We supply small camera drones to a large maker of video-link equipment. It adds its own camera and transmitter, and reopens our price every year.
We need a guarded three-inch quadcopter for filming close to people, delivered without battery or video gear.

1. 6,000 a year. Aim for 75 euros each ex works, motors and electronics included. Parts that wear must be standard items.
2. Propellers of 76 mm. A flat wall must meet the guard before a blade.
3. At most 195 mm square and 70 mm tall, no battery fitted.
4. Take-off weight under 250 g, the legal class limit, with a 66 g pack and either video set: analogue (20 g) or digital (42 g). The action camera isn't counted.
5. Full thrust of at least 3.5 times the weight with the digital set and a 35 g action camera aboard. At least 5 minutes' cruise on the pack.
6. Pack: four cells, 15.2 V, 720 mAh, up to 30 mm wide, XT30 plug, held by a standard 15 mm strap.
7. Video unit: 33 x 31 x 15 mm, screws on a 20 or 25.5 mm square, six-way JST SH lead. Its card slot and port, on the two 33 mm sides, must stay in reach.
8. Flight camera: 20 mm wide, M2 side screws 6 mm apart, tilt of at least 40 degrees.
9. Action camera: adapter tongue 6 mm wide with an M3 eye. No propeller in its level picture.
10. Motor vibration mustn't show in either picture.
11. Users press propellers on by thumb: 50 N on one motor mustn't bend anything.
12. Guard and propellers are changed in the field with one hand tool.
13. 2.4 GHz radio, a beeper for finding a lost craft, and set-up over USB-C. On USB alone the motors must stay dead.
14. Used in dry weather, 0 to 40 °C.

The designer's answer:

Sizes are in mm. The datum is the ground under the centre of the motor square, with the nose toward -x.

**What the brief comes down to**

1. Load cases. Fully loaded, the craft weighs about 291 g, or 2.85 N. At 2.9 N a rotor, full thrust is 11.6 N, 4.1 times that. The pack then presses down with up to five times its weight, 3.2 N. The hardest load on the frame is the thumb's 50 N on one motor.

**Where the propellers go**

2. Motors hang under one plate and push air down. With motors on top, the propellers would sit 12.5 to 18.3 above the plate, at z 46 to 52. That is level with the action camera's pivot at z 50.3. Hung below, the blades stay under z 20.

3. Motors stand on a 124 diagonal, 87.7 apart. With duct bores of 78.6, 9.1 is left between neighbouring bores for two ring walls. The guard is 175.3 square.

4. Rotor drive. Ideal power for 2.9 N through a 76 disc is about 47 W. At 38,000 rpm that is 0.012 N m, or 0.02 at 60 % efficiency. A 1404 motor of 3,850 rpm per volt gives 2.48 mN m an ampere: 0.02 N m at 8 A and 0.03 at its 12 A peak. It drives the propeller directly, on two 2 x 5 x 2.5 ball bearings.

**Room for the video unit between four ducts**

5. The unit goes below the plate. Stacked under the battery, its 15 would lift the strap from z 56 to 71, and the pack, the heaviest load aboard, with it.

6. The unit is turned by 45 degrees. Set square, its corners reach 22.6 from the centre, and the bores begin at 22.7, so no wall would fit. Turned, its sides face the ducts at 15.5 and 16.5. Two corners then pass the side posts with 0.6 to spare.

7. A separate tray, the bay floor, carries the unit at z 4. Its two 33 sides are open, and the guard is open beside them, under raised bridges. The unit's top at z 19 lies 3.9 below the flight board's screw tips.

**A frame that takes a thumb, and the 250 g line**

8. The main plate is 2.5 thick 7075-T6 aluminium. The arms are narrowest beside the tail windows, 5.1 wide and 30 from the motor's axis. If that strut carried 50 N alone, it would see 50 x 30 / (5.1 x 2.5² / 6) = 282 MPa, against a yield of 503. Beside the pocket of point 9, the 4.9 wide rim lies 41 from the axis and alone would see 50 x 41 / (4.9 x 2.5² / 6) = 402 MPa.

9. Carbon laminate is the real alternative. It would take about 15 g off the two plates' 34 g: 34 x (1 - 1.6 / 2.8). Its sheet costs several times as much and its dust needs extraction. For the price aim the model has aluminium, which leaves the digital set over the weight limit: open until the buyer decides. A pocket 1.5 deep under the plate's middle wins back 4.5 g.

10. Four aluminium posts, 15 long and 3.8 across, join plate and guard, so a bump on the guard doesn't go through the motors.

**A guard in one piece**

11. Four separate rings would each need their own fixing. One polycarbonate moulding holds four ducts, six feet and four post bosses on four screws. The rim is 5 high and its bell mouth opens to 83.2. The bumper stands 5.8 outside the blade tips. The low rim saves weight, and its top at z 15.5 still covers the tips, which sweep about z 13 to 15. Nearer the hub the blades rise above it.

**Two cameras kept off the motors' vibration**

12. The action camera's fork, in glass-filled nylon, sits on a 2 thick aluminium plate that floats on four hollow silicone dampers. The flight camera hangs in a TPU cradle on four smaller ones. Silicone stays soft at 0 °C. The cradle's arc slot gives 45 degrees of tilt.

**Holding the pack**

13. Two milled bars stand 37.8 apart, face to face. Their slots are 15.6 wide, with corners rounded by only 0.2, so the 15 strap lies flat. Corners of 1.1 would leave it a flat of 13.4. With the strap and its buckle's sewn eye inside them, 34 is left for the pack. A 2 thick rubber pad keeps it from sliding and lifts it over the screw heads.

**Electronics that can't be plugged in wrongly**

14. One flight board carries the processor and four speed controllers. It hangs face down on grommets, so its pads and sockets look at the open bay. Its 5 V converter, rated 1 A, gives 0.65 A: 0.1 receiver, 0.08 buzzer, 0.36 processor supply, 0.11 speed controllers' logic.

15. The converter and USB feed the 5 V rail through separate diodes. The speed controllers' regulator lies ahead of the converter's diode, so they stay off on USB alone.

16. The video socket is JST SH and carries up to 17.4 V. The harness to the tail board, with USB and buzzer, uses the 0.8 pitch DF52 series, which doesn't mate with it.

17. Motor leads are soldered, without plugs, and sleeved to a tab on each motor. The battery leads rise through the plate's left rear window. The harness and the aerial's lead lie in a groove of the receiver holder, away from the blades.

**Making, at 6,000 a year**

- Main and floating plates: routed from sheet and anodised, so outlines and windows cost only cutter time.
- Guard and bay floor: injection moulded polycarbonate, with draft and a straight pull.
- Camera cradle, aerial holder and receiver holder: moulded TPU. The first two need side slides.
- Camera lug: moulded glass-filled nylon, with side pins for the bolt.
- Tail housing: moulded ABS, with brass inserts.
- Posts: turned from bar and tapped at both ends.
- Strap bars: milled from flat bar.
- Battery pad: die-cut from adhesive-backed EPDM sheet.
- Dampers: pressed in silicone, stripped off a core pin.
- Boards: FR4, reflowed.
- Bought: motors, T-mount propellers, receiver and aerial, capacitor, buzzer, connectors, strap, grommets and fasteners.

**Assembly and service**

1. Press the nuts into the main plate; pull in all eight dampers.
2. Screw on the motors; lock four screws as studs and hang the flight board on them.
3. With the craft on its back, solder the motor, battery and receiver leads, then fit and bond the capacitor.
4. Fit strap bars, pad, posts, aerial holder, tail unit and receiver.
5. Pull the cradle and the floating plate onto their dampers.
6. Fit guard and bay floor from below with the same four screws, then the propellers.
7. Push in the aerial and thread the strap.

A broken guard comes off with four screws, past the propellers.

**Check against the brief**

1. Price: not costed. Aluminium plates, the one-piece guard and standard motors and propellers serve it; quotes for 6,000 a year are needed before release. Parts that wear: motors, propellers and strap are standard, but dampers and battery pad are made to drawing. Stock ones must be found, or the buyer asked to allow these.
2. Guard before blade: met for a flat wall, by 5.8. The ducts are open above and below, so a finger can still reach the blades. That hazard stays open: the buyer must say whether the ducts need grilles, which the model lacks. The manual must warn against reaching into the ducts while the pack is plugged in.
3. Size: met, 175.3 square and 62 tall at the battery plug.
4. Under 250 g: not yet shown with the analogue set, as about 234 g (148 + 66 + 20) leaves only 16 g on an estimate. Missed with the digital set, at about 256 g. Laminate plates would bring that to about 241 g, at a higher price; the buyer should decide. The model doesn't have them: their price, their thickness under the thumb's load and a hold for the press nuts have to be worked out first. The 148 g is an estimate, 7 over the 141 planned, and is to be weighed.
5. Thrust: 4.1 times the weight by calculation, to be tested within the 30 A limit of point 6. It takes 4 x 0.02 N m x 3,979 rad/s = 318 W at the shafts, out of the 456 W that 30 A gives at 15.2 V. Cruise: 0.72 Ah x 80 % / 6 A = 5.8 minutes, to be tested.
6. Pack: room met, 34 for 30. Strap: met, 15 wide with a buckle to match; the lighter 12.5 one would fall 2.5 short. Four motors at their 12 A peak would draw 48 A, over the XT30's 30 A rating, so the flight board is set to hold the pack's current to 30 A. The plug's heating and the thrust left at that limit are to be tested.
7. Video unit: it fits, with close clearances at the posts. The bay floor has M2 holes on both squares, and the flight board a six-way socket. The openings are 22 wide, not the full 33, so reach to the card slot and port is to be tested with the unit.
8. Flight camera: the cheeks stand 20.2 apart for its 20, pivot and slot are 6 apart, and the slot gives 45 degrees; room for the camera's body to be tested.
9. Action camera: the fork has an M3 bolt and, for the 6 tongue, a gap of 6.24 at the bolt and 6.1 at its foot. Made 0.2 narrower, its draft would leave only 5.9 at the foot. The bolt has to draw the ears in by 0.24, so their grip on the tongue is to be tested. Propellers out of the picture: to be tested with the lens.
10. Vibration: to be tested.
11. Thumb load: met for the plate by calculation; the motor's small bearings, which take the push too, are to be tested. A harder crash can leave an arm bent.
12. Field changes: met, as guard and propellers have M2 screws with the same head and need one hex key. A new motor needs soldering.
13. Radio and USB-C: met, with a 2.4 GHz receiver and a socket on the tail board. The beeper is silent if the pack comes off; to find such a craft it needs its own cell, a point to settle with the buyer. The circuit keeps the motors dead on USB alone, to be tested on the first boards. Setting up the speed controllers therefore needs the pack, and the propellers must be off.
14. Climate: to be tested. Boards and motors are open, so the craft isn't for rain.

design.py (build123d, millimetres) builds the pieces and their assembly, and ends with product, the parts list, where each made piece names the folder of its shop programs. Its other words: bodies: what moves as one, the first standing still; joins: how the copies of a body hold; joints: a tree, each at 0 in the pose drawn; cables: drawn only; order: each copy with the way it comes from, and how far; show: about six seconds of the product at work; in_place: wound, tied or threaded where it sits; yearly: how many are made in a year; spec: the ratings, loads, sizes and flows of such a product; drives: what moves each axis; tools: tool points with their payload; balances: it walks, flies, swims or balances. Part 1 of 2:

FILE: design.py
"""Three-inch pusher cinewhoop, as sold without video gear or battery. The nose points to -x."""

import functools
import math

from build123d import *


# Layout
DIAGONAL = 124
ARM = DIAGONAL / 2 / math.sqrt(2)  # a motor's x and y
ROTORS = {"front left": (-1, -1), "rear left": (1, -1), "rear right": (1, 1), "front right": (-1, 1)}
MOTORS = [(sx * ARM, sy * ARM) for sx, sy in ROTORS.values()]
SIDE_POST, FRONT_POST, REAR_POST = 25, -34, 40
POSTS = [(0, -SIDE_POST), (0, SIDE_POST), (FRONT_POST, 0), (REAR_POST, 0)]
STACK = 25.5  # standard square pattern of flight boards and video units, set diagonally
STACK_SMALL = 20  # the smaller standard pattern of video units
STACK_R = STACK / math.sqrt(2)
STACK_SCREWS = [(0, -STACK_R), (0, STACK_R), (STACK_R, 0), (-STACK_R, 0)]
DRAFT, LEAD_IN = 1.5, 0.3

# Fasteners
M2, M2_CLEAR, M2_PITCH = 2, 2.2, 0.4
HEAD_D, HEAD_H, HEAD_KEY = 3.6, 1.1, 1.5
SINK_D, SINK = 4, 0.6  # seats of the heads beside the battery
PRESS_NUT_D, PRESS_NUT_H, PRESS_SHANK_D, PRESS_SHANK_H = 4.2, 0.8, 3.2, 1.5
INSERT_L = 3
SOFT_GRIP = 0.2  # by which TPU is tighter than what it holds
SPACER_D, SPACER_L = 3, 2  # sleeves that the screws through TPU come tight on

# Guard
GUARD_Z, GUARD_H = 10.5, 5
GUARD_TOP = GUARD_Z + GUARD_H
DUCT_R, MOUTH_R, MOUTH_H = 39.3, 41.6, 3.2  # bore, and its bell mouth
RING_R, BUMPER_R, BUMPER_W = 42.2, 43.8, 3.1
SIDE_WAIST_R, END_WAIST_R = 83, 64
SIDE_WAIST = ARM + math.sqrt((BUMPER_R + SIDE_WAIST_R) ** 2 - ARM**2)  # centres of the waists' arcs
END_WAIST = ARM + math.sqrt((BUMPER_R + END_WAIST_R) ** 2 - ARM**2)
TIE_Y, TIE_R, TIE_W = 59.5, 13.3, 1.3  # curved tie behind each side waist
SIDE_WINDOW, END_WINDOW = 49.5, 58  # where the windows between the rings begin
BAY_Y, BAY_FRONT, BAY_REAR = 21.7, -30, 36
VIDEO_L, VIDEO_W, VIDEO_PLAY = 33, 31, 0.3  # the bay takes a standard 33 x 31 x 15 video unit, set diagonally
COLLAR_GAP = 3.4  # where that unit's corners pass the side posts
SIDE_POCKETS, END_POCKET, POCKET_W, POCKET_DEEP = [(28.8, 40), (44.5, 48.2)], (46, 56.5), 5.4, 3.4
BOSS_D, BOSS_H, POST_SOCKET = 6.4, 6.5, 1
GAP = (-8.5, 13.5, -27, -16)  # in the ring before the video unit's card slot, along and across the diagonal
BRIDGES, BRIDGE_H = (45, 225), 1.8
BRIDGE = [(-11, -19.6, 0.5), (-8, -18.2, 2), (11, -18.2, 2), (15.8, -21.8, 0.5), (15.8, -24.8, 0.5), (10, -21.8, 4), (-7, -21.8, 4), (-11, -22.8, 0.5)]
SIDE_FOOT, RING_FOOT, FOOT_T, FOOT_ANGLE = (15.6, 6.8), (13, 6), 2.2, 31.5  # widths at root and tip

# Bay floor
FLOOR_Z, FLOOR_T, FLOOR_L, FLOOR_W = 2.5, 1.5, 36.4, 31
FLOOR_WALL, FLOOR_FLANGE, FLOOR_TAB = 1.3, 1.6, 3.2
FLOOR_EYE, FLOOR_SLOT_AT, FLOOR_SLOT = 9.5, 9.3, (9, 3)
FLOOR_HEX, FLOOR_HEX_DEEP = 3.3, 0.6

# Posts and main plate
POST_D, POST_L, POST_THREAD, POST_CHAMFER = 3.8, 15, 6, 0.3
POST_Z = GUARD_Z + BOSS_H - POST_SOCKET
PLATE_Z, PLATE_T, EDGE_BREAK = POST_Z + POST_L, 2.5, 0.25
PLATE_TOP = PLATE_Z + PLATE_T
MOTOR_PCD = 9
# Outlines are corners (x, y, radius) of one side.
PLATE_NOSE = [(-44.5, 14.4, 2.5), (-66.7, 14.4, 1), (-66.7, 17, 3), (-61.3, 22.6, 4), (-52, 23.8, 12), (-45.5, 22.3, 10), (-38.5, 24.2, 4), (-33.8, 30, 2.5)]
MOTOR_PAD = [(-2.9, -7.2, 2), (2, -7.2, 3), (2.8, -2.9, 2), (7.3, -2.2, 3), (7.3, 7.3, 6.8), (-2.2, 7.3, 3), (-2.9, 2.8, 2), (-7.2, 2, 3), (-7.2, -2.9, 2)]  # about the motor
PLATE_SIDE = [(19.5, 22.9, 5), (8.7, 22.9, 4), (3.5, 27.9, 5)]
PLATE_TAIL = [(35.6, 30.6, 1.5), (54.7, 9.3, 3)]
NOSE_WINDOW = [(-26.8, 3, 1.2), (-26.8, 13, 2), (-29.5, 16.6, 2), (-38.5, 8, 2), (-38.5, 3, 1.2)]
TAIL_WINDOW = [(21.8, 10.6, 4), (30, 6.6, 12), (42.5, 3.9, 5), (49, 8.2, 1.2), (30, 26.3, 2.5), (21.8, 17.9, 4)]
SPINE_WINDOWS = [[(27.7, 4.1, 1.1), (24.3, 5.2, 1.1), (21.6, 2, 1.5)], [(37, 0.9, 1.05), (31, 2.3, 1.05)]]
COAX_X, COAX_D = 47.3, 3.4  # way for the video aerial's lead
# A pocket in the underside, over the flight board, takes off some of the weight that aluminium adds
PLATE_POCKET, PLATE_POCKET_DEEP = [(x, y, 2.5) for x, y in ((-14.5, 4), (-20, 7), (-17.5, 18), (-7, 18), (-3.5, 14.5), (3.5, 14.5), (7, 18), (14.5, 18))], 1.5

# Battery seat: an anti-slip pad between two strap bars
PAD_T = 2
PAD = [(-8.6, 0, 2), (-18.5, 12.5, 3), (-18.5, 21.9, 1.8), (-9.7, 20.2, 1.5), (-5.9, 15.9, 1), (4, 15.9, 1), (7.6, 20.2, 1.5), (14.3, 21.9, 1.8), (14.3, 15, 2), (9.5, 9.2, 1.5), (14.3, 3, 2)]
PAD_SLOTS, PAD_SLOT_W, PAD_SLOT_PITCH, PAD_SLOT_LEAN = [(-4.6, 11.3), (-8.4, 3.2), (-12.3, -4.7)], 2.3, 5, 0.6
BARS = [-23.6, 18.6]
BAR_W, BAR_L, BAR_H, BAR_SPAN, BAR_FOOT, BAR_SCREW = 4.4, 31.4, 6.5, 18.6, 1.7, 12.8
BAR_SLOT, BAR_SLOT_H, BAR_BEVEL = 15.6, 3, 1.8  # the slot takes a standard 15 mm strap
STRAP_W, STRAP_T, STRAP_TOP, TAB_END = 15, 0.9, 55.3, -10.7
SEAM_IN, STITCH_PITCH, STITCH_L, STITCH_W, STITCH_DEEP = 1.1, 2.4, 1.7, 0.3, 0.15
BUCKLE_WIRE, BUCKLE_W, BUCKLE_LOW, BUCKLE_HIGH = 1.2, 17.5, (-20, 41.2), (-26, 46.4)

# Camera mounts
BIG_DAMPERS = [(x, s * y) for x, y in ((-53.4, 19), (-33, 22.5)) for s in (-1, 1)]
BIG_D, BIG_H, BIG_NECK, BIG_BORE, BIG_ROOM, BIG_CAP_D, BIG_CAP = 8.2, 7, 5, 3, 4.4, 8, 1.2
SMALL_DAMPERS = [(x, s * 17.6) for x in (-62.7, -42.5) for s in (-1, 1)]
SMALL_D, SMALL_H, SMALL_NECK, SMALL_BORE, SMALL_CONE_D, SMALL_CONE = 5.8, 4.5, 3, 1.3, 4.8, 1.9
FLOAT_Z, FLOAT_T = PLATE_TOP + BIG_H, 2
FLOAT_TOP = FLOAT_Z + FLOAT_T
FLOAT = [(-46, 13, 3), (-58.1, 14.3, 4.7), (-58.1, 23.7, 4.7), (-51, 23.7, 4.7), (-47.3, 20.6, 4), (-38.2, 20.6, 2.5), (-37.4, 27.2, 4.2), (-28.3, 27.2, 4.6), (-28.3, 20, 4.7), (-35, 12, 5)]
LUG_X, LUG_Z, LUG_R, LUG_GAP, LUG_EAR, LUG_BASE, LUG_ROOT = -37.4, 50.3, 3.5, 6.3, 3, 1.5, 9.2
LUG_SOLE = [(-44.2, 15.4, 1.2), (-38.6, 15.4, 2), (-32.5, 8.5, 2)]
LUG_SCREWS = [(-41, -12.6), (-41, 12.6)]
LUG_HOLES = [(1, 3.2), (-1, 4)]  # side and size of the bolt's hole and of the insert's seat
LUG_SEAT_D, LUG_SEAT = 6, 0.3  # spot face for the bolt's head
CRADLE_TOP, CRADLE_H, CRADLE_WEB, CRADLE_CHIN = PLATE_Z - SMALL_H, 4, 1.5, 2.6
CAMERA_W, CHEEK_T = 20.2, 2.1  # takes a standard 20 mm flight camera
CRADLE = [(-44, CAMERA_W / 2, 1), (-69.6, CAMERA_W / 2, 0.5), (-69.6, 12.2, 0.5), (-66.6, 15.6, 1), (-66.6, 19.4, 1.5), (-64.5, 21.5, 1.5), (-59.3, 21.5, 1.5), (-56, 17.7, 1.5), (-49.3, 17.7, 1.5), (-46, 21.5, 1.5), (-40.6, 21.5, 1.5), (-38.6, 19.4, 1.5), (-38.6, 13, 2), (-40.5, 10, 2)]
CRADLE_HOLLOW = [(-65.3, 11.6, 1), (-65.3, 20.2, 2.4), (-59.9, 20.2, 2), (-56.6, 16.3, 2), (-48.7, 16.3, 2), (-45.4, 20.2, 2), (-39.9, 20.2, 2.4), (-39.9, 11.6, 2.4)]
CHEEK = [(-70.4, CRADLE_TOP, 0), (-67.7, 33.2, 5), (-65, 35.7, 6), (-58.5, 38.4, 6), (-53, 36.2, 5), (-51, CRADLE_TOP, 0)]  # x, z
TILT_X, TILT_Z, TILT_R, TILT_FROM, TILT_RANGE = -58.9, 35, 6, 228, 45

# Tail
HOLDER_BASE, HOLDER_T, HOLDER_NOSE_W, HOLDER_NOSE_H = (45, 54, 9.6), 2.2, 6.2, 3.8  # base: from x, to x, half width
HOLDER_SPINE = [(36, 0), (36, HOLDER_NOSE_H), (43.2, HOLDER_NOSE_H), (47, 6.8), (52.4, 5.5), (52.4, 0)]  # x, height
VIDEO_AERIAL_LEAN, VIDEO_AERIAL_SLIT = 18, 1
WING = [(45, 35, 0), (45, 36, 1), (54.3, 44, 6), (63.2, 53, 1), (64.6, 51, 2), (64.7, 47.6, 2), (54, 36, 1), (54, 35, 0)]  # x, z
WING_WINDOW = [(48.6, 37, 0.4), (55.9, 43.4, 0.8), (57.9, 42, 0.8), (53.2, 37, 0.4)]
WING_KNEES, WING_T = [(HOLDER_BASE[2], 35.7), (13.3, 43.5)], 1.6  # y, z of the outer face
AERIAL_X, AERIAL_Z, AERIAL_L, AERIAL_D, AERIAL_WIRE = 61.3, 47.6, 56, 2.3, 1.7
AERIAL_BODY_W, AERIAL_BODY_T, AERIAL_STEM, AERIAL_LEAN = 19, 4.2, 9.5, 20
TAIL_FRONT, TAIL_REAR, TAIL_W, TAIL_WALL = 45.6, 60, 12, 1.1
TAIL_Z, TAIL_SHOULDER, TAIL_SLOPE_X, TAIL_BOSS_D = 22.4, 26.6, 54, 5.2
TAIL_SCREWS = [(50.5, -6), (50.5, 6)]
TAIL_BOARD_T, TAIL_MOUTH = 1.2, 46.2  # where the harness socket opens
TAIL_BOARD_Z = TAIL_Z - TAIL_BOARD_T
BUZZER_X, BUZZER_W, BUZZER_H = 56, 5, 3
USB_W, USB_H, USB_L, USB_OUT = 8.94, 3.26, 7.35, 0.7  # USB Type-C receptacle
SH_W, SH_H, SH_L, SH_PLUG_OUT = 8, 2.95, 4.25, 1.8  # JST SH, six ways: the video unit's standard lead
DF_W, DF_H, DF_L, DF_PLUG_OUT, DF_GRIP = 7, 1.75, 2.8, 1.3, 0.04  # Hirose DF52, six ways: the tail harness, which doesn't mate with the video socket
DF_NOSE_W, DF_NOSE_H, DF_NOSE_L, HARNESS_Z = 5.4, 1.1, 2.2, 1  # its plug's nose, and that nose's height over the board
RX_X, RX_T, RX_W, RX_H = 35.6, 2.8, 11, 11  # receiver
RX_WALL, RX_HOLDER_H = 1, 7.5
RX_Z = PLATE_Z - RX_H
CLIP_Y, CLIP_DEEP, HARNESS_D = 7.4, 6.6, 1.6  # the groove that keeps the harness and the aerial's lead from the blades

# Flight board: it hangs face down, so that every pad and socket is open to the bay. Places on it are as seen from below.
BOARD_T, BOARD_W, BOARD_CORNER, BOARD_HOLE = 1.6, 38, 22.1, 3  # outline
GROMMET_D, GROMMET_LOW, GROMMET_HIGH = 4.5, 1.4, 1
NUT_H, THIN_NUT_H, LOCK_NUT_H = 1.6, 1, 2.2
BOARD_TOP = PLATE_Z - THIN_NUT_H - GROMMET_HIGH
BOARD_Z = BOARD_TOP - BOARD_T
PHASE_PITCH, PHASE_AT, PHASE_SHIFT = 8.6, 17.1, 1.7  # motor pads along each edge; the middle one stands aside for a plug's way in
BATTERY_PADS, BATTERY_AT = (4, -4), -12.4  # plus and minus
RADIO_PADS = 21.1
SOCKET_AT, PLUG_LANE = 11.7, (PHASE_SHIFT - PHASE_PITCH) / 2
TAIL_SOCKET, VIDEO_SOCKET = (-SOCKET_AT, PLUG_LANE), (PLUG_LANE, SOCKET_AT)

# Capacitor, along and across the diagonal; it floats with the board, 1.1 above the guard's bridge
CAP_D, CAP_L, CAP_FROM, CAP_AT, CAP_Z = 8, 15, -12.7, -20.5, 22.4
CAP_LEG, CAP_PITCH, CAP_PAD_AT, CAP_LAP, SLEEVE_D = 0.6, 3.5, -13.8, 1.8, 1.2  # sleeved legs, lapped on the battery pads
CAP_BEND, CAP_KNEES = 1.3, [(3.4, -15.8, 22.8), (3.4, -17, 25)]
BEAD_AT, BEAD_L, BEAD_W = -4, 5, 2.5
XT30_AT, XT30_T, XT30_W, XT30_H, XT30_PITCH = (40.7, -14, 51.3), 5.2, 10.2, 10.6, 5

# Motor 1404, from its mounting face toward the propeller
BELL_D, BELL_FROM, BELL_SEAM, BELL_TO, MOTOR_H, SEAT_D = 18.2, 3.7, 9.3, 11.1, 12.5, 8
STATOR_D, STATOR_FROM, STATOR_H, TEETH, MAGNETS, AIR_GAP, MAGNET_T = 14, 4.9, 4, 12, 14, 0.2, 1.1
TUBE_D, BEARING_D, BEARING_H, BEARINGS = 6, 5, 2.5, (1.2, 6.8)  # MR52 bearings, 2 x 5 x 2.5
BASE_T, BASE_BOSS_D, BASE_THREAD = 1.1, 3.6, 3
SHAFT_D, STUB_D, STUB_L, BELL_HUB = 2, 1.5, 4.5, 9.8
COIL_IN, COIL_OUT, COIL_W, COIL_OVER, TOOTH_W = 3.9, 6.3, 1.9, 0.7, 1.3
PHASE_D, LEAD_TAB_L, LEAD_TAB_W, LEAD_TAB_T = 1.1, 11.5, 2.8, 0.6  # three 24 AWG leads leave side by side on a tab of the base
SHRINK_FROM, SHRINK_TO, SHRINK_T = 8, 16, 0.25  # the sleeve that binds them to it, 1.5 clear of the bell

# Propeller: standard three-inch T-mount, 1.5 bore and two M2 screws 5 apart
HUB_D, HUB_H, PROP_SCREWS, BLADES = 10, 5.8, [(0, -2.5), (0, 2.5)], 3
PROP_Z = PLATE_Z - MOTOR_H - HUB_H
# radius, leading edge (y, z), trailing edge (y, z), thickness
BLADE = [(3, -3.3, 4.8, 2.8, 0.9, 1.5), (6, -4.3, 5.3, 4.4, 0.7, 1.3), (10, -5.2, 5.9, 5.9, 0.3, 1.1), (15, -5.8, 6.1, 6.6, -0.2, 1), (21, -6.1, 5.5, 6.2, -0.2, 0.9),
         (27, -5.8, 4.5, 5.6, 0, 0.8), (32, -4.8, 3.6, 5.2, 0.1, 0.7), (35.5, -3.3, 3, 5, 0.2, 0.6), (37.6, -0.8, 2.4, 4.8, 0.3, 0.4)]
AEROFOIL = [(0.025, 0.44), (0.1, 0.78), (0.3, 1), (0.55, 0.85), (0.8, 0.55)]  # share of the chord, share of the thickness
CAMBER, TRAILING_EDGE = 0.035, 0.2


def outline(corners):
    """A face through corners (x, y) or (x, y, radius)."""
    if sum(a[0] * b[1] - b[0] * a[1] for a, b in zip(corners, corners[1:] + corners[:1])) < 0:
        corners = corners[::-1]
    points, arcs = [Vector(c[0], c[1]) for c in corners], []
    for k, corner in enumerate(corners):
        here, radius = points[k], corner[2] if len(corner) > 2 else 0
        back, on = (points[k - 1] - here).normalized(), (points[(k + 1) % len(points)] - here).normalized()
        half = math.acos(max(-1, min(1, back.dot(on)))) / 2
        reach = radius / math.tan(half)
        middle = here + (back + on).normalized() * (radius / math.sin(half) - radius) if radius else None
        arcs.append((here + back * reach, middle, here + on * reach))
    edges = []
    for (start, middle, end), following in zip(arcs, arcs[1:] + arcs[:1]):
        if middle is not None:
            edges.append(Edge.make_three_point_arc(start, middle, end))
        if (following[0] - end).length > 1e-6:
            edges.append(Edge.make_line(end, following[0]))
    return Face(Wire(edges))


def flipped(corners):
    """The same corners on the other side of the centre line."""
    return [(x, -y, *rest) for x, y, *rest in reversed(corners)]


def both_sides(corners):
    return corners + [c for c in flipped(corners) if c[1]]


def diagonal(u, v):
    """x, y of a place on the flight board, which is turned by 45 degrees."""
    return (u - v) / math.sqrt(2), (u + v) / math.sqrt(2)


def along_y(y):
    """A sketch plane in x and z that extrudes toward -y."""
    return Plane.XZ.offset(-y)


def at(places, z, turn=Rot(0, 0, 0)):
    return [Pos(x, y, z) * turn for x, y in places]


UNDER = Rot(180, 0, 0)
BASE = (Align.CENTER, Align.CENTER, Align.MIN)
HANG = (Align.CENTER, Align.CENTER, Align.MAX)


# ---------------------------------------------------------------- airframe
def plate_outline():
    def pad(sx):
        return [(sx * (ARM + x), ARM + y, r) for x, y, r in MOTOR_PAD]

    side = [(-x, y, r) for x, y, r in PLATE_SIDE] + PLATE_SIDE[::-1]
    return both_sides(PLATE_NOSE + pad(-1) + side + pad(1)[::-1] + PLATE_TAIL)


PLATE_WINDOWS = [NOSE_WINDOW, flipped(NOSE_WINDOW), TAIL_WINDOW, flipped(TAIL_WINDOW), *map(both_sides, SPINE_WINDOWS)]
MOTOR_SCREWS = [(x + MOTOR_PCD / 2 * dx, y + MOTOR_PCD / 2 * dy) for x, y in MOTORS for dx, dy in ((1, 0), (0, 1), (-1, 0), (0, -1))]
BAR_SCREWS = [(x, s * BAR_SCREW) for x in BARS for s in (-1, 1)]
SUNK = POSTS[:2] + STACK_SCREWS[:3]
PLATE_HOLES = {M2_CLEAR: MOTOR_SCREWS + POSTS + STACK_SCREWS + TAIL_SCREWS, SMALL_NECK: SMALL_DAMPERS, PRESS_SHANK_D: BAR_SCREWS,
               COAX_D: [(COAX_X, 0)], BIG_NECK: BIG_DAMPERS}
FLOAT_HOLES = {PRESS_SHANK_D: LUG_SCREWS, BIG_NECK: BIG_DAMPERS}


def make_main_plate():
    with BuildPart() as plate:
        with BuildSketch():
            add(outline(plate_outline()))
            for window in PLATE_WINDOWS:
                add(outline(window), mode=Mode.SUBTRACT)
        extrude(amount=PLATE_T)
        chamfer(plate.edges().group_by(Axis.Z)[-1], EDGE_BREAK)
        for d, places in PLATE_HOLES.items():
            with Locations(*places):
                Hole(d / 2)
        with Locations(Plane.XY.offset(PLATE_T)), Locations(*SUNK):
            Cylinder(SINK_D / 2, SINK, align=HANG, mode=Mode.SUBTRACT)
        with BuildSketch():
            add(outline(both_sides(PLATE_POCKET)))
        extrude(amount=PLATE_POCKET_DEEP, mode=Mode.SUBTRACT)
    return plate.part


def make_floating_plate():
    with BuildPart() as plate:
        with BuildSketch():
            add(outline(both_sides(FLOAT)))
        extrude(amount=FLOAT_T)
        chamfer(plate.edges().group_by(Axis.Z)[-1], EDGE_BREAK)
        for d, places in FLOAT_HOLES.items():
            with Locations(*places):
                Hole(d / 2)
    return plate.part


def guard_outline():
    """Four ring arcs, joined by hollow waists."""
    edges = []
    motor, side, end = Vector(ARM, ARM), Vector(0, SIDE_WAIST), Vector(END_WAIST, 0)
    quarter = [motor + (end - motor).normalized() * BUMPER_R, motor + Vector(1, 1).normalized() * BUMPER_R, motor + (side - motor).normalized() * BUMPER_R]
    for sx, sy in ROTORS.values():
        edges.append(Edge.make_three_point_arc(*[(sx * p.X, sy * p.Y) for p in quarter]))
    for s in (-1, 1):
        a, b = quarter[0], quarter[2]
        edges.append(Edge.make_three_point_arc((s * a.X, a.Y), (s * (END_WAIST - END_WAIST_R), 0), (s * a.X, -a.Y)))
        edges.append(Edge.make_three_point_arc((b.X, s * b.Y), (0, s * (SIDE_WAIST - SIDE_WAIST_R)), (-b.X, s * b.Y)))
    face = Face(Wire(edges))
    return face if face.normal_at().Z > 0 else -face


def between_rings(region, corner=0.5):
    """What lies of a region between the rings and inside the bumper, with round corners."""
    with BuildSketch() as room:
        add(region)
        with Locations(*MOTORS):
            Circle(RING_R, mode=Mode.SUBTRACT)
        with Locations((0, SIDE_WAIST), (0, -SIDE_WAIST)):
            Circle(SIDE_WAIST_R + BUMPER_W, mode=Mode.SUBTRACT)
        with Locations((END_WAIST, 0), (-END_WAIST, 0)):
            Circle(END_WAIST_R + BUMPER_W, mode=Mode.SUBTRACT)
    face = room.faces().sort_by(SortBy.AREA)[-1]
    return face.fillet_2d(corner, face.vertices())


def box_face(x0, x1, y0, y1):
    return outline([(x0, y0), (x1, y0), (x1, y1), (x0, y1)])


def foot(radius, root, tip):
    """A tapered foot under the wall that lies at this radius along +y."""
    with BuildPart() as leg:
        with BuildSketch(Plane.YZ):
            Polygon((radius + 0.25, 0), (radius + FOOT_T - 0.35, 0), (radius + FOOT_T, GUARD_Z), (radius, GUARD_Z), align=None)
        revolve(axis=Axis.Z)
        with BuildSketch(along_y(radius + 2 * FOOT_T)):
            half = [(tip / 2, 0, 1.2), (root / 2, GUARD_Z + 0.3, 5), (root, GUARD_Z + 0.3, 0), (root, GUARD_TOP, 0)]
            add(outline(half + [(-x, z, r) for x, z, r in reversed(half)]))
        extrude(amount=4 * FOOT_T, mode=Mode.INTERSECT)
    return leg.part


def ring_gap():
    with BuildPart() as gap:
        with BuildSketch(Plane.XY.offset(GUARD_Z)):
            add(box_face(*GAP))
        extrude(amount=GUARD_H + 0.2, taper=DRAFT)
    return gap.part


@functools.cache
def make_guard():
    top = Plane.XY.offset(GUARD_TOP)
    tie = Face(Wire.make_circle(TIE_R)).moved(Pos(0, TIE_Y))
    behind_tie = box_face(-18, 18, 70, 80) - Face(Wire.make_circle(TIE_R + TIE_W)).moved(Pos(0, TIE_Y))
    through = [between_rings(tie & box_face(-15, 15, SIDE_WINDOW, 80)), between_rings(box_face(END_WINDOW, 80, -16, 16))]
    deep = [between_rings(box_face(-POCKET_W / 2, POCKET_W / 2, *span), 0.4) for span in SIDE_POCKETS]
    deep += [between_rings(box_face(*END_POCKET, -POCKET_W / 2, POCKET_W / 2), 0.4)]
    deep += [between_rings(behind_tie & box_face(*span, 70, 80), 0.4) for span in ((6.5, 18), (-18, -6.5))]
    shallow = between_rings(behind_tie & box_face(-5.3, 5.3, 70, 80), 0.4)
    bay = between_rings(box_face(BAY_FRONT, BAY_REAR, -BAY_Y, BAY_Y))
    ring_foot, side_foot = foot(DUCT_R + 0.1, *RING_FOOT), foot(SIDE_WAIST_R + 0.1, *SIDE_FOOT)
    with BuildPart() as guard:
        with BuildSketch(Plane.XY.offset(GUARD_Z)):
            add(guard_outline())
        extrude(amount=GUARD_H, taper=DRAFT)
        fillet(guard.edges().group_by(Axis.Z)[-1], 0.6)
        # ducts with bell mouths
        with BuildPart(mode=Mode.PRIVATE) as duct:
            with BuildSketch(Plane.XZ):
                with BuildLine():
                    throat = (DUCT_R + 0.05, GUARD_TOP - MOUTH_H)
                    Polyline((MOUTH_R, GUARD_TOP), (0, GUARD_TOP), (0, GUARD_Z), (DUCT_R, GUARD_Z), throat)
                    TangentArc(throat, (MOUTH_R, GUARD_TOP), tangent=(0.05, GUARD_H - MOUTH_H))
                make_face()
            revolve(axis=Axis.Z)
        with Locations(*MOTORS):
            add(duct.part, mode=Mode.SUBTRACT)
        # windows and pockets between the rings
        extrude(top * bay, amount=-GUARD_H, taper=DRAFT, mode=Mode.SUBTRACT)
        for turn in (Rot(0, 0, 0), Rot(0, 0, 180)):
            for faces, depth in ((through, GUARD_H), (deep, POCKET_DEEP), ([shallow], 1)):
                for face in faces:
                    extrude(top * (turn * face), amount=-depth, taper=DRAFT, mode=Mode.SUBTRACT)
        # two rings are open toward the video unit's card slot and port, under a raised bridge
        for turn in BRIDGES:
            with BuildSketch(Plane.XY.offset(GUARD_Z).rotated((0, 0, turn))):
                add(outline(BRIDGE))
            extrude(amount=GUARD_H + BRIDGE_H, taper=DRAFT)
            add(Rot(0, 0, turn) * ring_gap(), mode=Mode.SUBTRACT)
        # bosses with a socket for each post
        with Locations(Plane.XY.offset(GUARD_Z)), Locations(*POSTS):
            Cone(BOSS_D / 2, BOSS_D / 2 - 0.15, BOSS_H, align=BASE)
            Cylinder(M2_CLEAR / 2, BOSS_H, align=BASE, mode=Mode.SUBTRACT)
        with Locations(Plane.XY.offset(POST_Z)), Locations(*POSTS):
            Cone(POST_D / 2 + 0.1, POST_D / 2 + LEAD_IN, POST_SOCKET, align=BASE, mode=Mode.SUBTRACT)
        # notches in the side bosses for two corners of the video unit
        with BuildSketch(Plane.XY.offset(GUARD_Z)):
            RectangleRounded(VIDEO_L + 2 * VIDEO_PLAY, VIDEO_W + 2 * VIDEO_PLAY, 0.5, rotation=45)
        extrude(amount=BOSS_H, taper=-1, mode=Mode.SUBTRACT)
        with BuildSketch(Plane.XY.offset(POST_Z)):
            Rectangle(COLLAR_GAP, 2 * SIDE_POST)
        extrude(amount=POST_SOCKET, taper=-DRAFT, mode=Mode.SUBTRACT)
        # feet
        for sx, sy in ROTORS.values():
            add(Pos(sx * ARM, sy * ARM) * Rot(0, 0, (90 + 90 * sy) + sx * sy * FOOT_ANGLE) * ring_foot)
        for s in (-1, 1):
            add(Pos(0, s * SIDE_WAIST) * Rot(0, 0, 90 + 90 * s) * side_foot)
    return guard.part


def floor_flange(post):
    """The flange from one wall of the bay to a side post and to an end post that stands this far out."""
    wall = FLOOR_L / 2 - FLOOR_WALL
    side, end = diagonal(wall, FLOOR_W / 2), diagonal(wall, -FLOOR_W / 2)
    with BuildSketch() as flange:
        add(outline([side, (-FLOOR_TAB, side[1], 1.5), (-FLOOR_TAB, SIDE_POST + FLOOR_TAB, 2.5), (ARM, SIDE_POST + FLOOR_TAB), (post + FLOOR_TAB, SIDE_POST),
                     (post + FLOOR_TAB, -FLOOR_TAB, 2.5), (end[0] + FLOOR_TAB, -FLOOR_TAB, 1.5), end]))
        with Locations((ARM, ARM)):
            Circle(DUCT_R + 1.4, mode=Mode.SUBTRACT)
    return flange.faces().sort_by_distance((0, 0, 0))[0]


def bay_room():
    """The video unit's room, open at two sides, with a hexagon seat at each corner screw."""
    with BuildPart() as room:
        with BuildSketch(Plane.XY.offset(GUARD_Z)):
            Rectangle(FLOOR_L - 2 * FLOOR_WALL, FLOOR_W + 0.4, rotation=45)
        extrude(amount=FLOOR_Z + FLOOR_T - GUARD_Z, taper=DRAFT)
        with BuildSketch(Plane.XY.offset(FLOOR_Z + FLOOR_T)), Locations(*STACK_SCREWS):
            RegularPolygon(FLOOR_HEX / 2, 6, major_radius=False, rotation=45)
        extrude(amount=-FLOOR_HEX_DEEP, taper=DRAFT)
    return room.part


def make_bay_floor():
    rim, room = Plane.XY.offset(GUARD_Z).rotated((0, 0, 45)), bay_room()
    flanges = [floor_flange(REAR_POST), Rot(0, 0, 180) * floor_flange(-FRONT_POST)]
    with BuildPart() as floor:
        with BuildSketch(rim):
            Rectangle(FLOOR_L, FLOOR_W)
        extrude(amount=FLOOR_Z - GUARD_Z, taper=DRAFT)
        chamfer(floor.edges().group_by(Axis.Z)[0], 0.5)
        with BuildSketch(Plane.XY.offset(GUARD_Z)):
            add(flanges)
        extrude(amount=-FLOOR_FLANGE)
        add(room, mode=Mode.SUBTRACT)
        with BuildSketch(Plane.XY.offset(FLOOR_Z)):
            Circle(FLOOR_EYE / 2)
            with PolarLocations(FLOOR_SLOT_AT, 4):
                SlotOverall(*FLOOR_SLOT, rotation=90)
            for pattern in (STACK, STACK_SMALL):
                with PolarLocations(pattern / math.sqrt(2), 4):
                    Circle(M2_CLEAR / 2)
        extrude(amount=FLOOR_T, mode=Mode.SUBTRACT)
        with Locations(Plane.XY.offset(GUARD_Z)), Locations(*POSTS):
            Cylinder(M2_CLEAR / 2, FLOOR_FLANGE, align=HANG, mode=Mode.SUBTRACT)
    return floor.part


def make_post():
    # Knurled between its ends, and drawn plain
    with BuildPart() as post:
        Cylinder(POST_D / 2, POST_L, align=BASE)
        chamfer(post.edges().filter_by(GeomType.CIRCLE), POST_CHAMFER)
        Hole((M2 - M2_PITCH) / 2)
        for z, align in ((0, BASE), (POST_L, HANG)):
            with Locations((0, 0, z)):
                Cylinder(M2 / 2, POST_THREAD, align=align, mode=Mode.SUBTRACT)
    return post.part


# ---------------------------------------------------------------- battery seat
def bar_profile():
    """y, z of the strap bar, seen along the craft."""
    half = [(BAR_SLOT / 2, BAR_SLOT_H, 0.2), (BAR_SLOT / 2, 0, 0), (BAR_L / 2, 0, 0), (BAR_L / 2, BAR_FOOT, 0.4), (BAR_SPAN / 2, BAR_FOOT, 1.1), (BAR_SPAN / 2, BAR_H, 0.4)]
    return half + [(-y, z, r) for y, z, r in reversed(half)]


def make_strap_bar():
    with BuildPart() as bar:
        with BuildSketch(Plane.YZ):
            add(outline(bar_profile()))
        extrude(amount=BAR_W / 2, both=True)
        with BuildSketch(Plane.XZ):
            Polygon((BAR_W / 2, BAR_H), (BAR_W / 2 - BAR_BEVEL, BAR_H), (BAR_W / 2, BAR_H - BAR_BEVEL), align=None)
        extrude(amount=BAR_L, both=True, mode=Mode.SUBTRACT)
        with Locations((0, BAR_SCREW), (0, -BAR_SCREW)):
            Hole(M2_CLEAR / 2)
    return bar.part


def pad_slots():
    slots = []
    for k, (x0, x1) in enumerate(PAD_SLOTS):
        near, far = ((k + 0.5) * PAD_SLOT_PITCH + s * PAD_SLOT_W / 2 for s in (-1, 1))
        slots.append([(x0 + PAD_SLOT_LEAN, near, 0.8), (x1 + PAD_SLOT_LEAN, near, 0.8), (x1 - PAD_SLOT_LEAN, far, 0.8), (x0 - PAD_SLOT_LEAN, far, 0.8)])
    return slots + [flipped(slot) for slot in slots]


def make_battery_pad():
    with BuildPart() as pad:
        with BuildSketch():
            add(outline(both_sides(PAD)))
            add([outline(slot) for slot in pad_slots()], mode=Mode.SUBTRACT)
        extrude(amount=PAD_T)
    return pad.part


def ribbon(path, thickness):
    """The section of a band along corners (x, z, radius)."""
    line, sides = [Vector(x, z) for x, z, _ in path], ([], [])
    for k, here in enumerate(line):
        before = (here - line[k - 1]).normalized() if k else (line[1] - here).normalized()
        after = (line[k + 1] - here).normalized() if k < len(line) - 1 else before
        mean, turn = (before + after).normalized(), math.copysign(1, before.cross(after).Z)
        for side, s in zip(sides, (1, -1)):
            p = here + Vector(-mean.Y, mean.X) * (s * thickness / 2 / mean.dot(before))
            side.append((p.X, p.Y, path[k][2] and path[k][2] - s * turn * thickness / 2))
    return outline(sides[0] + sides[1][::-1])


def round_bar(x):
    """The strap's way down one face of a bar, under it and up the other."""
    reach, low = BAR_W / 2 + STRAP_T / 2, PLATE_TOP + BAR_SLOT_H - STRAP_T / 2
    return [(x - reach, PLATE_TOP + BAR_H - 1, 2), (x - reach, low, 0.5), (x + reach, low, 0.5), (x + reach, PLATE_TOP + BAR_H - 1, 2)]


def make_strap():
    mid = STRAP_TOP - STRAP_T / 2
    way = [(BUCKLE_LOW[0] - 0.4, BUCKLE_LOW[1] - 0.9, 0), *round_bar(BARS[0])[2::-1], (-24.6, 45.5, 12), (-22.6, 51, 10), (-19.3, mid, 4), (12.3, mid, 1.2), (14.2, 44, 20),
           *round_bar(BARS[1])[:3], (BARS[1] + BAR_W / 2 + STRAP_T / 2, 40.5, 3), (20.2, 43, 0)]
    with BuildPart() as strap:
        with BuildSketch(Plane.XZ):
            add(ribbon(way, STRAP_T))
            with Locations(BUCKLE_LOW):
                Circle(BUCKLE_WIRE / 2 + STRAP_T)  # the eye, sewn round the buckle
                Circle(BUCKLE_WIRE / 2, mode=Mode.SUBTRACT)
        extrude(amount=STRAP_W / 2, both=True)
    return strap.part


def make_strap_tab():
    """The coated hook end, which lies back on the strap; a seam runs round its edge."""
    mid, seam, tip = STRAP_TOP + STRAP_T / 2, STRAP_W / 2 - SEAM_IN, TAB_END + STRAP_W / 2
    way = [(20.2, 43, 0), (18.3, 47.5, 20), (15.8, 52.5, 20), (13, mid, 2), (TAB_END, mid, 0)]
    band = Plane.XZ * ribbon(way, STRAP_T)
    rim = band.outer_wire()
    count = round(rim.length / STITCH_PITCH)
    stitches = [Plane(rim @ (k / count), x_dir=rim % (k / count), z_dir=(0, 1, 0)) for k in range(count)]
    with BuildPart() as tab:
        extrude(band, amount=STRAP_W / 2, both=True)
        with BuildSketch():
            with Locations((TAB_END + BAR_L, 0)):
                SlotOverall(2 * BAR_L, STRAP_W)
        extrude(amount=2 * STRAP_TOP, mode=Mode.INTERSECT)
        with Locations(*[s for s in stitches if s.origin.X > tip + STITCH_L / 2 and s.origin.Z > way[0][1] + SEAM_IN]), Locations((0, 0, seam), (0, 0, -seam)):
            Box(STITCH_L, 2 * STITCH_DEEP, STITCH_W, mode=Mode.SUBTRACT)
        with Locations((tip, 0, STRAP_TOP + STRAP_T)), PolarLocations(seam, 8, 100, 160, endpoint=True):
            Box(STITCH_W, STITCH_L, 2 * STITCH_DEEP, mode=Mode.SUBTRACT)
    return tab.part


def make_buckle():
    low, high = (Vector(x, 0, z) for x, z in (BUCKLE_LOW, BUCKLE_HIGH))
    way = (high - low).normalized()
    with BuildPart() as buckle:
        with BuildSketch(Plane((low + high) / 2, x_dir=way, z_dir=way.cross(Vector(0, 1, 0))), mode=Mode.PRIVATE) as loop:
            RectangleRounded((high - low).length, BUCKLE_W, 1.1)
        path = loop.sketch.faces()[0].outer_wire()
        with BuildSketch(Plane(path @ 0, z_dir=path % 0)):
            Circle(BUCKLE_WIRE / 2)
        sweep(path=path)
    return buckle.part


# ---------------------------------------------------------------- camera mounts
def make_large_damper():
    """z = 0 is the main plate's top."""
    bore, neck, body, cap, top = BIG_BORE / 2, BIG_NECK / 2, BIG_D / 2, BIG_CAP_D / 2, BIG_H + FLOAT_T
    room = [(bore, BIG_H - 0.6, 0), (BIG_ROOM / 2, BIG_H - 1.6, 0.8), (BIG_ROOM / 2, 1.6, 0.8), (bore, 0.6, 0)]  # the hollow that makes it soft
    with BuildPart() as damper:
        with BuildSketch(Plane.XZ):
            add(outline([(bore, -PLATE_T - BIG_CAP), (cap, -PLATE_T - BIG_CAP, 0.5), (cap, -PLATE_T), (neck, -PLATE_T), (neck, 0), (body, 0, 0.5), (body, BIG_H, 0.5),
                         (neck, BIG_H), (neck, top), (cap, top), (cap, top + BIG_CAP, 0.5), (bore, top + BIG_CAP), *room]))
        revolve(axis=Axis.Z)
    return damper.part


def make_small_damper():
    """z = 0 is the main plate's underside."""
    bore, neck, ball, cone, low = SMALL_BORE / 2, SMALL_NECK / 2, SMALL_D / 2, SMALL_CONE_D / 2, -SMALL_H - CRADLE_WEB
    with BuildPart() as damper:
        with BuildSketch(Plane.XZ):
            add(outline([(bore, low - SMALL_CONE), (neck - 0.2, low - SMALL_CONE), (cone - 0.2, low - 0.4), (cone - 0.2, low), (neck, low), (neck, -SMALL_H),
                         (ball, -SMALL_H, 1.2), (ball, 0, 1.2), (neck, 0), (neck, PLATE_T), (cone, PLATE_T), (cone, PLATE_T + 0.4), (neck - 0.2, PLATE_T + SMALL_CONE),
                         (bore, PLATE_T + SMALL_CONE)]))
        revolve(axis=Axis.Z)
    return damper.part


def cradle_holes(y, depth):
    """Pivot hole and arc slot for the flight camera's M2 side screws."""
    with BuildPart() as holes:
        with BuildSketch(along_y(y)):
            with Locations((TILT_X, TILT_Z)):
                Circle(M2 / 2)
            SlotArc(Edge.make_circle(TILT_R, Plane((TILT_X, TILT_Z)), TILT_FROM, TILT_FROM + TILT_RANGE), M2)
        extrude(amount=depth)
    return holes.part


def make_camera_cradle():
    inner, high = CAMERA_W / 2, max(z for _, z, _ in CHEEK)
    holes = cradle_holes(CAMERA_W, 2 * CAMERA_W)
    with BuildPart() as cheek:
        with BuildSketch(along_y(CAMERA_W)):
            add(outline(CHEEK))
        extrude(amount=CAMERA_W)
        with BuildSketch(Plane.YZ):
            Polygon((inner, CRADLE_TOP), (inner + CHEEK_T, CRADLE_TOP), (inner + CHEEK_T - 0.2, high), (inner + 0.2, high), align=None)
        extrude(amount=-DIAGONAL, mode=Mode.INTERSECT)
    with BuildPart() as cradle:
        with BuildSketch(Plane.XY.offset(CRADLE_TOP)):
            add(outline(both_sides(CRADLE)))
        extrude(amount=-CRADLE_H, taper=DRAFT)
        with BuildSketch(Plane.XZ), Locations((min(x for x, _, _ in CRADLE), CRADLE_TOP - CRADLE_H)):
            RegularPolygon(CRADLE_CHIN, 4)  # bevels the cheeks' lower front corners
        extrude(amount=CAMERA_W, both=True, mode=Mode.SUBTRACT)
        add([cheek.part, cheek.part.mirror(Plane.XZ)])
        add(holes, mode=Mode.SUBTRACT)
        with BuildSketch(Plane.XY.offset(CRADLE_TOP - CRADLE_H)):
            add([outline(CRADLE_HOLLOW), outline(flipped(CRADLE_HOLLOW))])
        extrude(amount=CRADLE_H - CRADLE_WEB, taper=DRAFT, mode=Mode.SUBTRACT)
        with Locations(Plane.XY.offset(CRADLE_TOP - CRADLE_H)), Locations(*SMALL_DAMPERS):
            Cylinder(SMALL_NECK / 2, CRADLE_H, align=BASE, mode=Mode.SUBTRACT)
    return cradle.part


def make_camera_lug():
    """z = 0 is its sole. The bare M3 bolt is the pivot of an action camera's adapter (tongue 6 wide, eye 3.2), and draws the ears onto it."""
    eye, outer = LUG_Z - FLOAT_TOP, LUG_GAP / 2 + LUG_EAR
    with BuildPart() as ear:
        with BuildSketch(along_y(LUG_GAP + LUG_EAR)):
            with BuildLine():
                Line((LUG_X - LUG_ROOT / 2, LUG_BASE), (LUG_X + LUG_ROOT / 2, LUG_BASE))
                flank = math.acos(LUG_R / math.hypot(LUG_ROOT / 2, eye - LUG_BASE)) - math.atan2(eye - LUG_BASE, LUG_ROOT / 2)
                crown = CenterArc((LUG_X, eye), LUG_R, math.degrees(flank), 180 - 2 * math.degrees(flank))
                Line((LUG_X + LUG_ROOT / 2, LUG_BASE), crown @ 0)
                Line((LUG_X - LUG_ROOT / 2, LUG_BASE), crown @ 1)
            make_face()
        extrude(amount=LUG_GAP + LUG_EAR)
        with BuildSketch(Plane.YZ):
            Polygon((LUG_GAP / 2 - 0.1, LUG_BASE), (outer + 0.1, LUG_BASE), (outer - 0.05, eye + 2 * LUG_R), (LUG_GAP / 2 + 0.05, eye + 2 * LUG_R), align=None)
        extrude(amount=-DIAGONAL, mode=Mode.INTERSECT)
    with BuildPart() as lug:
        with BuildSketch():
            add(outline(both_sides(LUG_SOLE)))
        extrude(amount=LUG_BASE, taper=DRAFT)
        add([ear.part, ear.part.mirror(Plane.XZ)])
        with Locations(*LUG_SCREWS):
            Hole(M2_CLEAR / 2)
        for side, d in LUG_HOLES:
            with BuildSketch(Plane.XZ), Locations((LUG_X, eye)):
                Circle(d / 2)
            extrude(amount=-side * LUG_GAP * 2, mode=Mode.SUBTRACT)
        with BuildSketch(along_y(outer - LUG_SEAT)), Locations((LUG_X, eye)):
            Circle(LUG_SEAT_D / 2)
        extrude(amount=-LUG_EAR, mode=Mode.SUBTRACT)
    return lug.part


# ---------------------------------------------------------------- tail
def wing_section():
    """y, z of one wing of the aerial holder: up its outer face and down its inner."""
    (y0, z0), (y1, z1) = WING_KNEES
    high = max(z for _, z, _ in WING)
    return [(y0 - WING_T, PLATE_TOP), (y0, PLATE_TOP), (y0, z0), (y1, z1), (y1, high), (y1 - WING_T + 0.2, high), (y1 - WING_T, z1 + 0.4), (y0 - WING_T, z0 + 0.4)]


def video_socket_plane():
    return Plane((COAX_X, 0, PLATE_TOP), z_dir=(math.sin(math.radians(VIDEO_AERIAL_LEAN)), 0, math.cos(math.radians(VIDEO_AERIAL_LEAN))))

def make_aerial_holder():
    front, rear, half = HOLDER_BASE
    with BuildPart() as wing:
        with BuildSketch(along_y(2 * half)):
            add(outline(WING))
            add(outline(WING_WINDOW), mode=Mode.SUBTRACT)
            with Locations((AERIAL_X, AERIAL_Z)):
                Circle((AERIAL_WIRE - SOFT_GRIP) / 2, mode=Mode.SUBTRACT)
        extrude(amount=2 * half)
        with BuildSketch(Plane.YZ):
            add(outline(wing_section()))
        extrude(amount=DIAGONAL, mode=Mode.INTERSECT)
    with BuildPart() as spine:
        with BuildSketch(Plane.XY.offset(PLATE_TOP)):
            nose = HOLDER_NOSE_W / 2
            add(outline(both_sides([(REAR_POST - nose, nose, nose - 0.1), (HOLDER_SPINE[-1][0] - 0.1, nose, 2)])))
        extrude(amount=2 * HOLDER_NOSE_H, taper=1)
        with BuildSketch(Plane.XZ):
            add(outline([(x, PLATE_TOP + z) for x, z in HOLDER_SPINE]))
        extrude(amount=HOLDER_NOSE_W, both=True, mode=Mode.INTERSECT)
    with BuildPart() as holder:
        with BuildSketch(Plane.XY.offset(PLATE_TOP)):
            add(box_face(front, rear, -half, half))
        extrude(amount=HOLDER_T)
        add([wing.part, wing.part.mirror(Plane.XZ)])
        add(spine.part)
        with Locations((REAR_POST, 0, PLATE_TOP + HOLDER_NOSE_H)):
            CounterBoreHole((SPACER_D - SOFT_GRIP) / 2, SINK_D / 2, HOLDER_NOSE_H - HOLDER_T)
        with Locations(Plane.XY.offset(PLATE_TOP)), Locations(*TAIL_SCREWS):
            Cylinder((SPACER_D - SOFT_GRIP) / 2, HOLDER_T, align=BASE, mode=Mode.SUBTRACT)
        with Locations(video_socket_plane()):  # socket for the video aerial's stem
            Cylinder(COAX_D / 2, 5 * HOLDER_NOSE_H, mode=Mode.SUBTRACT)
        with BuildSketch(Plane.XY.offset(PLATE_TOP + HOLDER_T)):  # a slit lets the socket spring
            add(box_face(COAX_X + COAX_D / 2, rear, -VIDEO_AERIAL_SLIT / 2, VIDEO_AERIAL_SLIT / 2))
        extrude(amount=2 * HOLDER_NOSE_H, taper=-1, mode=Mode.SUBTRACT)
    return holder.part


def tail_outline(inset=0):
    half = TAIL_W / 2 - inset
    return outline(both_sides([(TAIL_FRONT + inset, half, 1.6 - inset), (TAIL_REAR - inset, half, 1.6 - inset)]))


def tail_side(inset=0):
    """x, z under the housing's roof."""
    return outline([(TAIL_FRONT - 1, TAIL_Z - 1), (TAIL_REAR + 1, TAIL_Z - 1), (TAIL_REAR + 1, TAIL_SHOULDER - 1.25 * inset - (PLATE_Z - TAIL_SHOULDER) / (TAIL_REAR - TAIL_SLOPE_X)),
                    (TAIL_SLOPE_X - inset / 3, PLATE_Z - inset), (TAIL_FRONT - 1, PLATE_Z - inset)])


TAIL_VENTS = [[(55.2, 3.6), (58.6, 4.2), (58.6, 1)], [(55.2, -3.6), (58.6, -1), (58.6, -4.2)], [(55, 1.9), (57.6, 0), (55, -1.9)]]  # the buzzer's openings


def tail_room(inset=TAIL_WALL):
    """The buzzer's room; without an inset, the housing's outside."""
    with BuildPart() as room:
        extrude(Plane.XY.offset(TAIL_Z) * tail_outline(inset), amount=PLATE_Z - TAIL_Z, taper=1)
        extrude(Plane.XZ * tail_side(inset), amount=TAIL_W, both=True, mode=Mode.INTERSECT)
    return room.part


def make_tail_housing():
    sole, high, outside, room = Plane.XY.offset(TAIL_Z), PLATE_Z - TAIL_Z, tail_room(0), tail_room()
    with BuildPart() as housing:
        add(outside)
        add(room, mode=Mode.SUBTRACT)
        with Locations(sole), Locations(*TAIL_SCREWS):
            Cone(TAIL_BOSS_D / 2, TAIL_BOSS_D / 2 - 0.15, high, align=BASE)
        with Locations(*at(TAIL_SCREWS, TAIL_Z), *at(TAIL_SCREWS, PLATE_Z, UNDER)):  # tapered seats of the inserts
            Cone((M2 + 1) / 2 + 0.01, (M2 + 1) / 2 - 0.04, INSERT_L, align=BASE, mode=Mode.SUBTRACT)
            Cone(M2_CLEAR / 2 + 0.1, M2_CLEAR / 2, high / 2, align=BASE, mode=Mode.SUBTRACT)
            Cone((M2 + 1) / 2 + LEAD_IN, M2 / 2, LEAD_IN + 0.5, align=BASE, mode=Mode.SUBTRACT)
        with BuildSketch(Plane.XY.offset(PLATE_Z)):
            add([outline([(*c, 0.3) for c in vent]) for vent in TAIL_VENTS])
        extrude(amount=-high, mode=Mode.SUBTRACT)
        with BuildSketch(Plane.XY.offset(PLATE_Z)), Locations((TAIL_FRONT, 0)):  # lets the video aerial's lead out toward the bay
            SlotCenterToCenter(2 * (COAX_X - TAIL_FRONT), COAX_D)
        extrude(amount=-COAX_D, taper=DRAFT, mode=Mode.SUBTRACT)
    return housing.part


def harness_groove():
    with BuildPart() as groove:
        with BuildSketch(Plane.XY.offset(PLATE_Z)), Locations((RX_X, CLIP_Y)):
            Rectangle(RX_T + 4 * RX_WALL, HARNESS_D)
        extrude(amount=-CLIP_DEEP, taper=1)
    return groove.part


def make_receiver_holder():
    # A sleeve on the rear post, with a pocket for the receiver
    front, half, sleeve = RX_X - RX_T / 2 - RX_WALL, RX_W / 2 + RX_WALL, POST_D / 2 + RX_WALL
    with BuildPart() as holder:
        with BuildSketch(Plane.XY.offset(PLATE_Z)):
            rear, far = RX_X + RX_T / 2 + RX_WALL, CLIP_Y + HARNESS_D / 2 + RX_WALL
            add(outline([(front, -half, 1), (front, far, 0.5), (rear, far, 0.5), *both_sides([(rear, sleeve, 0.5), (REAR_POST + sleeve, sleeve, sleeve - 0.1)]), (rear, -half, 1)]))
        extrude(amount=-RX_HOLDER_H, taper=0.6)
        with BuildSketch(Plane.XY.offset(PLATE_Z)):
            with Locations((REAR_POST, 0)):
                Circle((POST_D - SOFT_GRIP) / 2)
            with Locations((RX_X, 0)):
                Rectangle(RX_T - SOFT_GRIP, RX_W - SOFT_GRIP)
        extrude(amount=-RX_HOLDER_H, mode=Mode.SUBTRACT)
        chamfer([edge for mouth in holder.faces().sort_by(Axis.Z)[-1].inner_wires() for edge in mouth.edges()], LEAD_IN)
        add(harness_groove(), mode=Mode.SUBTRACT)
    return holder.part


def make_tail_board():
    with BuildPart() as board:
        with BuildSketch() as blank:
            add(tail_outline())
            with Locations(*TAIL_SCREWS):
                Circle(TAIL_BOSS_D / 2)
            fillet([v for v in blank.vertices() if abs(abs(v.X - TAIL_SCREWS[0][0]) - TAIL_BOSS_D / 2) < 0.01], 0.6)
            with Locations(*TAIL_SCREWS):
                Circle(M2_CLEAR / 2, mode=Mode.SUBTRACT)
        extrude(amount=TAIL_BOARD_T)
    return board.part


def make_buzzer():
    with BuildPart() as buzzer:
        Box(BUZZER_W, BUZZER_W, BUZZER_H, align=BASE)
        chamfer(buzzer.edges().filter_by(Axis.Z), 0.6)
        with Locations((0, 0, BUZZER_H)):
            Hole(0.5, 1)
    return buzzer.part


def make_usb_socket():
    """z = 0 lies on its board, and the mouth at x = 0 looks to +x."""
    with BuildPart() as socket:
        with BuildSketch(Plane.YZ), Locations((0, USB_H / 2)):
            RectangleRounded(USB_W, USB_H, 1.2)
        extrude(amount=-USB_L)
        with BuildSketch(Plane.YZ), Locations((0, USB_H / 2)):
            RectangleRounded(8.34, 2.56, 1)
            Rectangle(6.69, 0.7, mode=Mode.SUBTRACT)
        extrude(amount=-6.2, mode=Mode.SUBTRACT)
    return socket.part


def make_video_socket():
    """z = 0 lies on its board, and the mouth at x = 0 looks to +x."""
    with BuildPart() as socket:
        Box(SH_L, SH_W, SH_H, align=(Align.MAX, Align.CENTER, Align.MIN))
        with Locations((0, 0, SH_H / 2 + 0.2)):  # off centre, which keys the plug
            Box(SH_L - 1.2, SH_W - 1.6, SH_H - 1.2, align=(Align.MAX, Align.CENTER, Align.CENTER), mode=Mode.SUBTRACT)
    return socket.part


def make_harness_socket():
    """z = 0 lies on its board, and the mouth at x = 0 looks to +x."""
    with BuildPart() as socket:
        Box(DF_L, DF_W, DF_H, align=(Align.MAX, Align.CENTER, Align.MIN))
        with Locations((0, 0, HARNESS_Z)):  # off centre, which keys the plug
            Box(DF_NOSE_L, DF_NOSE_W, DF_NOSE_H, align=(Align.MAX, Align.CENTER, Align.CENTER), mode=Mode.SUBTRACT)
    return socket.part


def make_harness_plug():
    with BuildPart() as plug:
        with Locations((0, 0, HARNESS_Z)):
            Box(DF_NOSE_L, DF_NOSE_W + DF_GRIP, DF_NOSE_H, align=(Align.MAX, Align.CENTER, Align.CENTER))
            chamfer(plug.edges().group_by(Axis.X)[0], LEAD_IN)
            Box(DF_PLUG_OUT, DF_W - 0.2, 2 * (DF_H - HARNESS_Z), align=(Align.MIN, Align.CENTER, Align.CENTER))
    return plug.part


def make_receiver():
    with BuildPart() as receiver:
        Box(RX_T, RX_W, RX_H, align=BASE)
        fillet(receiver.edges().filter_by(Axis.Z), 0.5)
    return receiver.part


def make_receiver_plug():
    # A soldered socket and its keyed plug, drawn as one
    with BuildPart() as plug:
        Box(SH_L + SH_PLUG_OUT, SH_W - 2, SH_H, align=(Align.MAX, Align.CENTER, Align.MIN))
        chamfer(plug.edges().filter_by(Axis.X).group_by(Axis.Z)[0], 0.4)
    return plug.part


def make_aerial():
    """A T-shaped dipole along y, its stem pointing down."""
    half, grip = AERIAL_BODY_W / 2, WING_KNEES[1][0] + 0.4
    with BuildPart() as aerial:
        with BuildSketch(Plane.YZ):
            side = [(half, 2, 1), (half, -1.8, 1), (2, -5.5, 3), (1.6, -AERIAL_STEM, 0.5)]
            add(outline(side + [(-y, z, r) for y, z, r in reversed(side)]))
        extrude(amount=AERIAL_BODY_T / 2, both=True)
        chamfer(aerial.edges().group_by(Axis.X)[0] + aerial.edges().group_by(Axis.X)[-1], 0.4)
        Cylinder(AERIAL_WIRE / 2, AERIAL_L - 2, rotation=(90, 0, 0))
        for s in (-1, 1):
            with Locations((0, s * (AERIAL_L / 2 + grip) / 2, 0)):
                Cylinder(AERIAL_D / 2, AERIAL_L / 2 - grip, rotation=(90, 0, 0))
        fillet(aerial.edges().group_by(Axis.Y)[0] + aerial.edges().group_by(Axis.Y)[-1], 0.7)
    return aerial.part


# ---------------------------------------------------------------- flight board and supply
def board_outline():
    half, cut = BOARD_W / 2, BOARD_CORNER * math.sqrt(2) - BOARD_W / 2
    return [(half, cut), (cut, half), (-cut, half), (-half, cut), (-half, -cut), (-cut, -half), (cut, -half), (half, -cut)]


def make_flight_board():
    with BuildPart() as board:
        with BuildSketch():
            Polygon(*board_outline(), align=None)
            with GridLocations(STACK, STACK, 2, 2):
                Circle(BOARD_HOLE / 2, mode=Mode.SUBTRACT)
        extrude(amount=BOARD_T)
    return board.part


def make_grommet():
    """z = 0 is the board's underside."""
    bore, neck, rim, top = M2 / 2, BOARD_HOLE / 2, GROMMET_D / 2, BOARD_T + GROMMET_HIGH
    with BuildPart() as grommet:
        with BuildSketch(Plane.XZ):
            add(outline([(bore, -GROMMET_LOW), (rim, -GROMMET_LOW, 0.4), (rim, 0), (neck, 0), (neck, BOARD_T), (rim, BOARD_T), (rim, top, 0.4), (bore, top)]))
        revolve(axis=Axis.Z)
    return grommet.part


def capacitor_leg(pole):
    """Corners of the plus (0) or minus (1) leg, along and across the diagonal: 14.4 and 9.8 long, from the seal to the battery pad."""
    side, end, lap = 2 * pole - 1, CAP_FROM + CAP_L, BOARD_Z - CAP_LEG / 2
    u, z = side * CAP_PITCH / 2, CAP_Z + side * CAP_PITCH / 2
    return [(end, CAP_AT, z), (end + CAP_BEND, CAP_AT, z), CAP_KNEES[pole], (u, CAP_PAD_AT - CAP_LAP / 2, lap), (u, CAP_PAD_AT + CAP_LAP / 2, lap)]


def make_capacitor():
    """Along and across the diagonal, with its legs bent to the battery pads."""
    end, rim = CAP_FROM + CAP_L, CAP_D / 2
    with BuildPart() as cap:
        with BuildSketch(Plane.XY.offset(CAP_Z)):
            add(outline([(u, CAP_AT + r, *rest) for u, r, *rest in [(CAP_FROM + 0.2, 0), (CAP_FROM + 0.2, rim - 1.1), (CAP_FROM, rim - 1.1), (CAP_FROM, rim, 0.6),
                         (end - 2.8, rim), (end - 2.1, rim - 0.35), (end - 1.4, rim), (end, rim, 0.6), (end, 0)]]))
        revolve(axis=Axis((0, CAP_AT, CAP_Z), (1, 0, 0)))
        for pole in (0, 1):
            with BuildLine() as leg:
                FilletPolyline(*capacitor_leg(pole), radius=CAP_LEG + 0.2)
            with BuildSketch(Plane(leg.line @ 0, z_dir=leg.line % 0)):
                Circle(CAP_LEG / 2)
            sweep(path=leg.line)
    return cap.part


def leg_sleeve(pole):
    """It covers a leg from the capacitor's seal to the rise of its solder joint."""
    *way, knee, pad, _ = map(Vector, capacitor_leg(pole))
    with BuildPart() as sleeve:
        with BuildLine() as leg:
            FilletPolyline(*way, knee, pad + (knee - pad).normalized() * SLEEVE_D, radius=CAP_LEG + 0.2)
        with BuildSketch(Plane(leg.line @ 0, z_dir=leg.line % 0)):
            Circle(SLEEVE_D / 2)
            Circle(CAP_LEG / 2 + 0.05, mode=Mode.SUBTRACT)
        sweep(path=leg.line)
    return sleeve.part


def make_plus_sleeve():
    return leg_sleeve(0)


def make_minus_sleeve():
    return leg_sleeve(1)


def make_capacitor_bead():
    """Along and across the diagonal: it bonds the capacitor under the board's edge, so that its legs carry nothing."""
    with BuildPart() as bead:
        with BuildSketch(Plane.YZ.offset(BEAD_AT)):
            add(box_face(-BOARD_W / 2, BEAD_W - BOARD_W / 2, CAP_Z + CAP_D / 4, BOARD_Z))
            with Locations((CAP_AT, CAP_Z)):
                Circle(CAP_D / 2, mode=Mode.SUBTRACT)
        extrude(amount=BEAD_L / 2, both=True)
    return bead.part
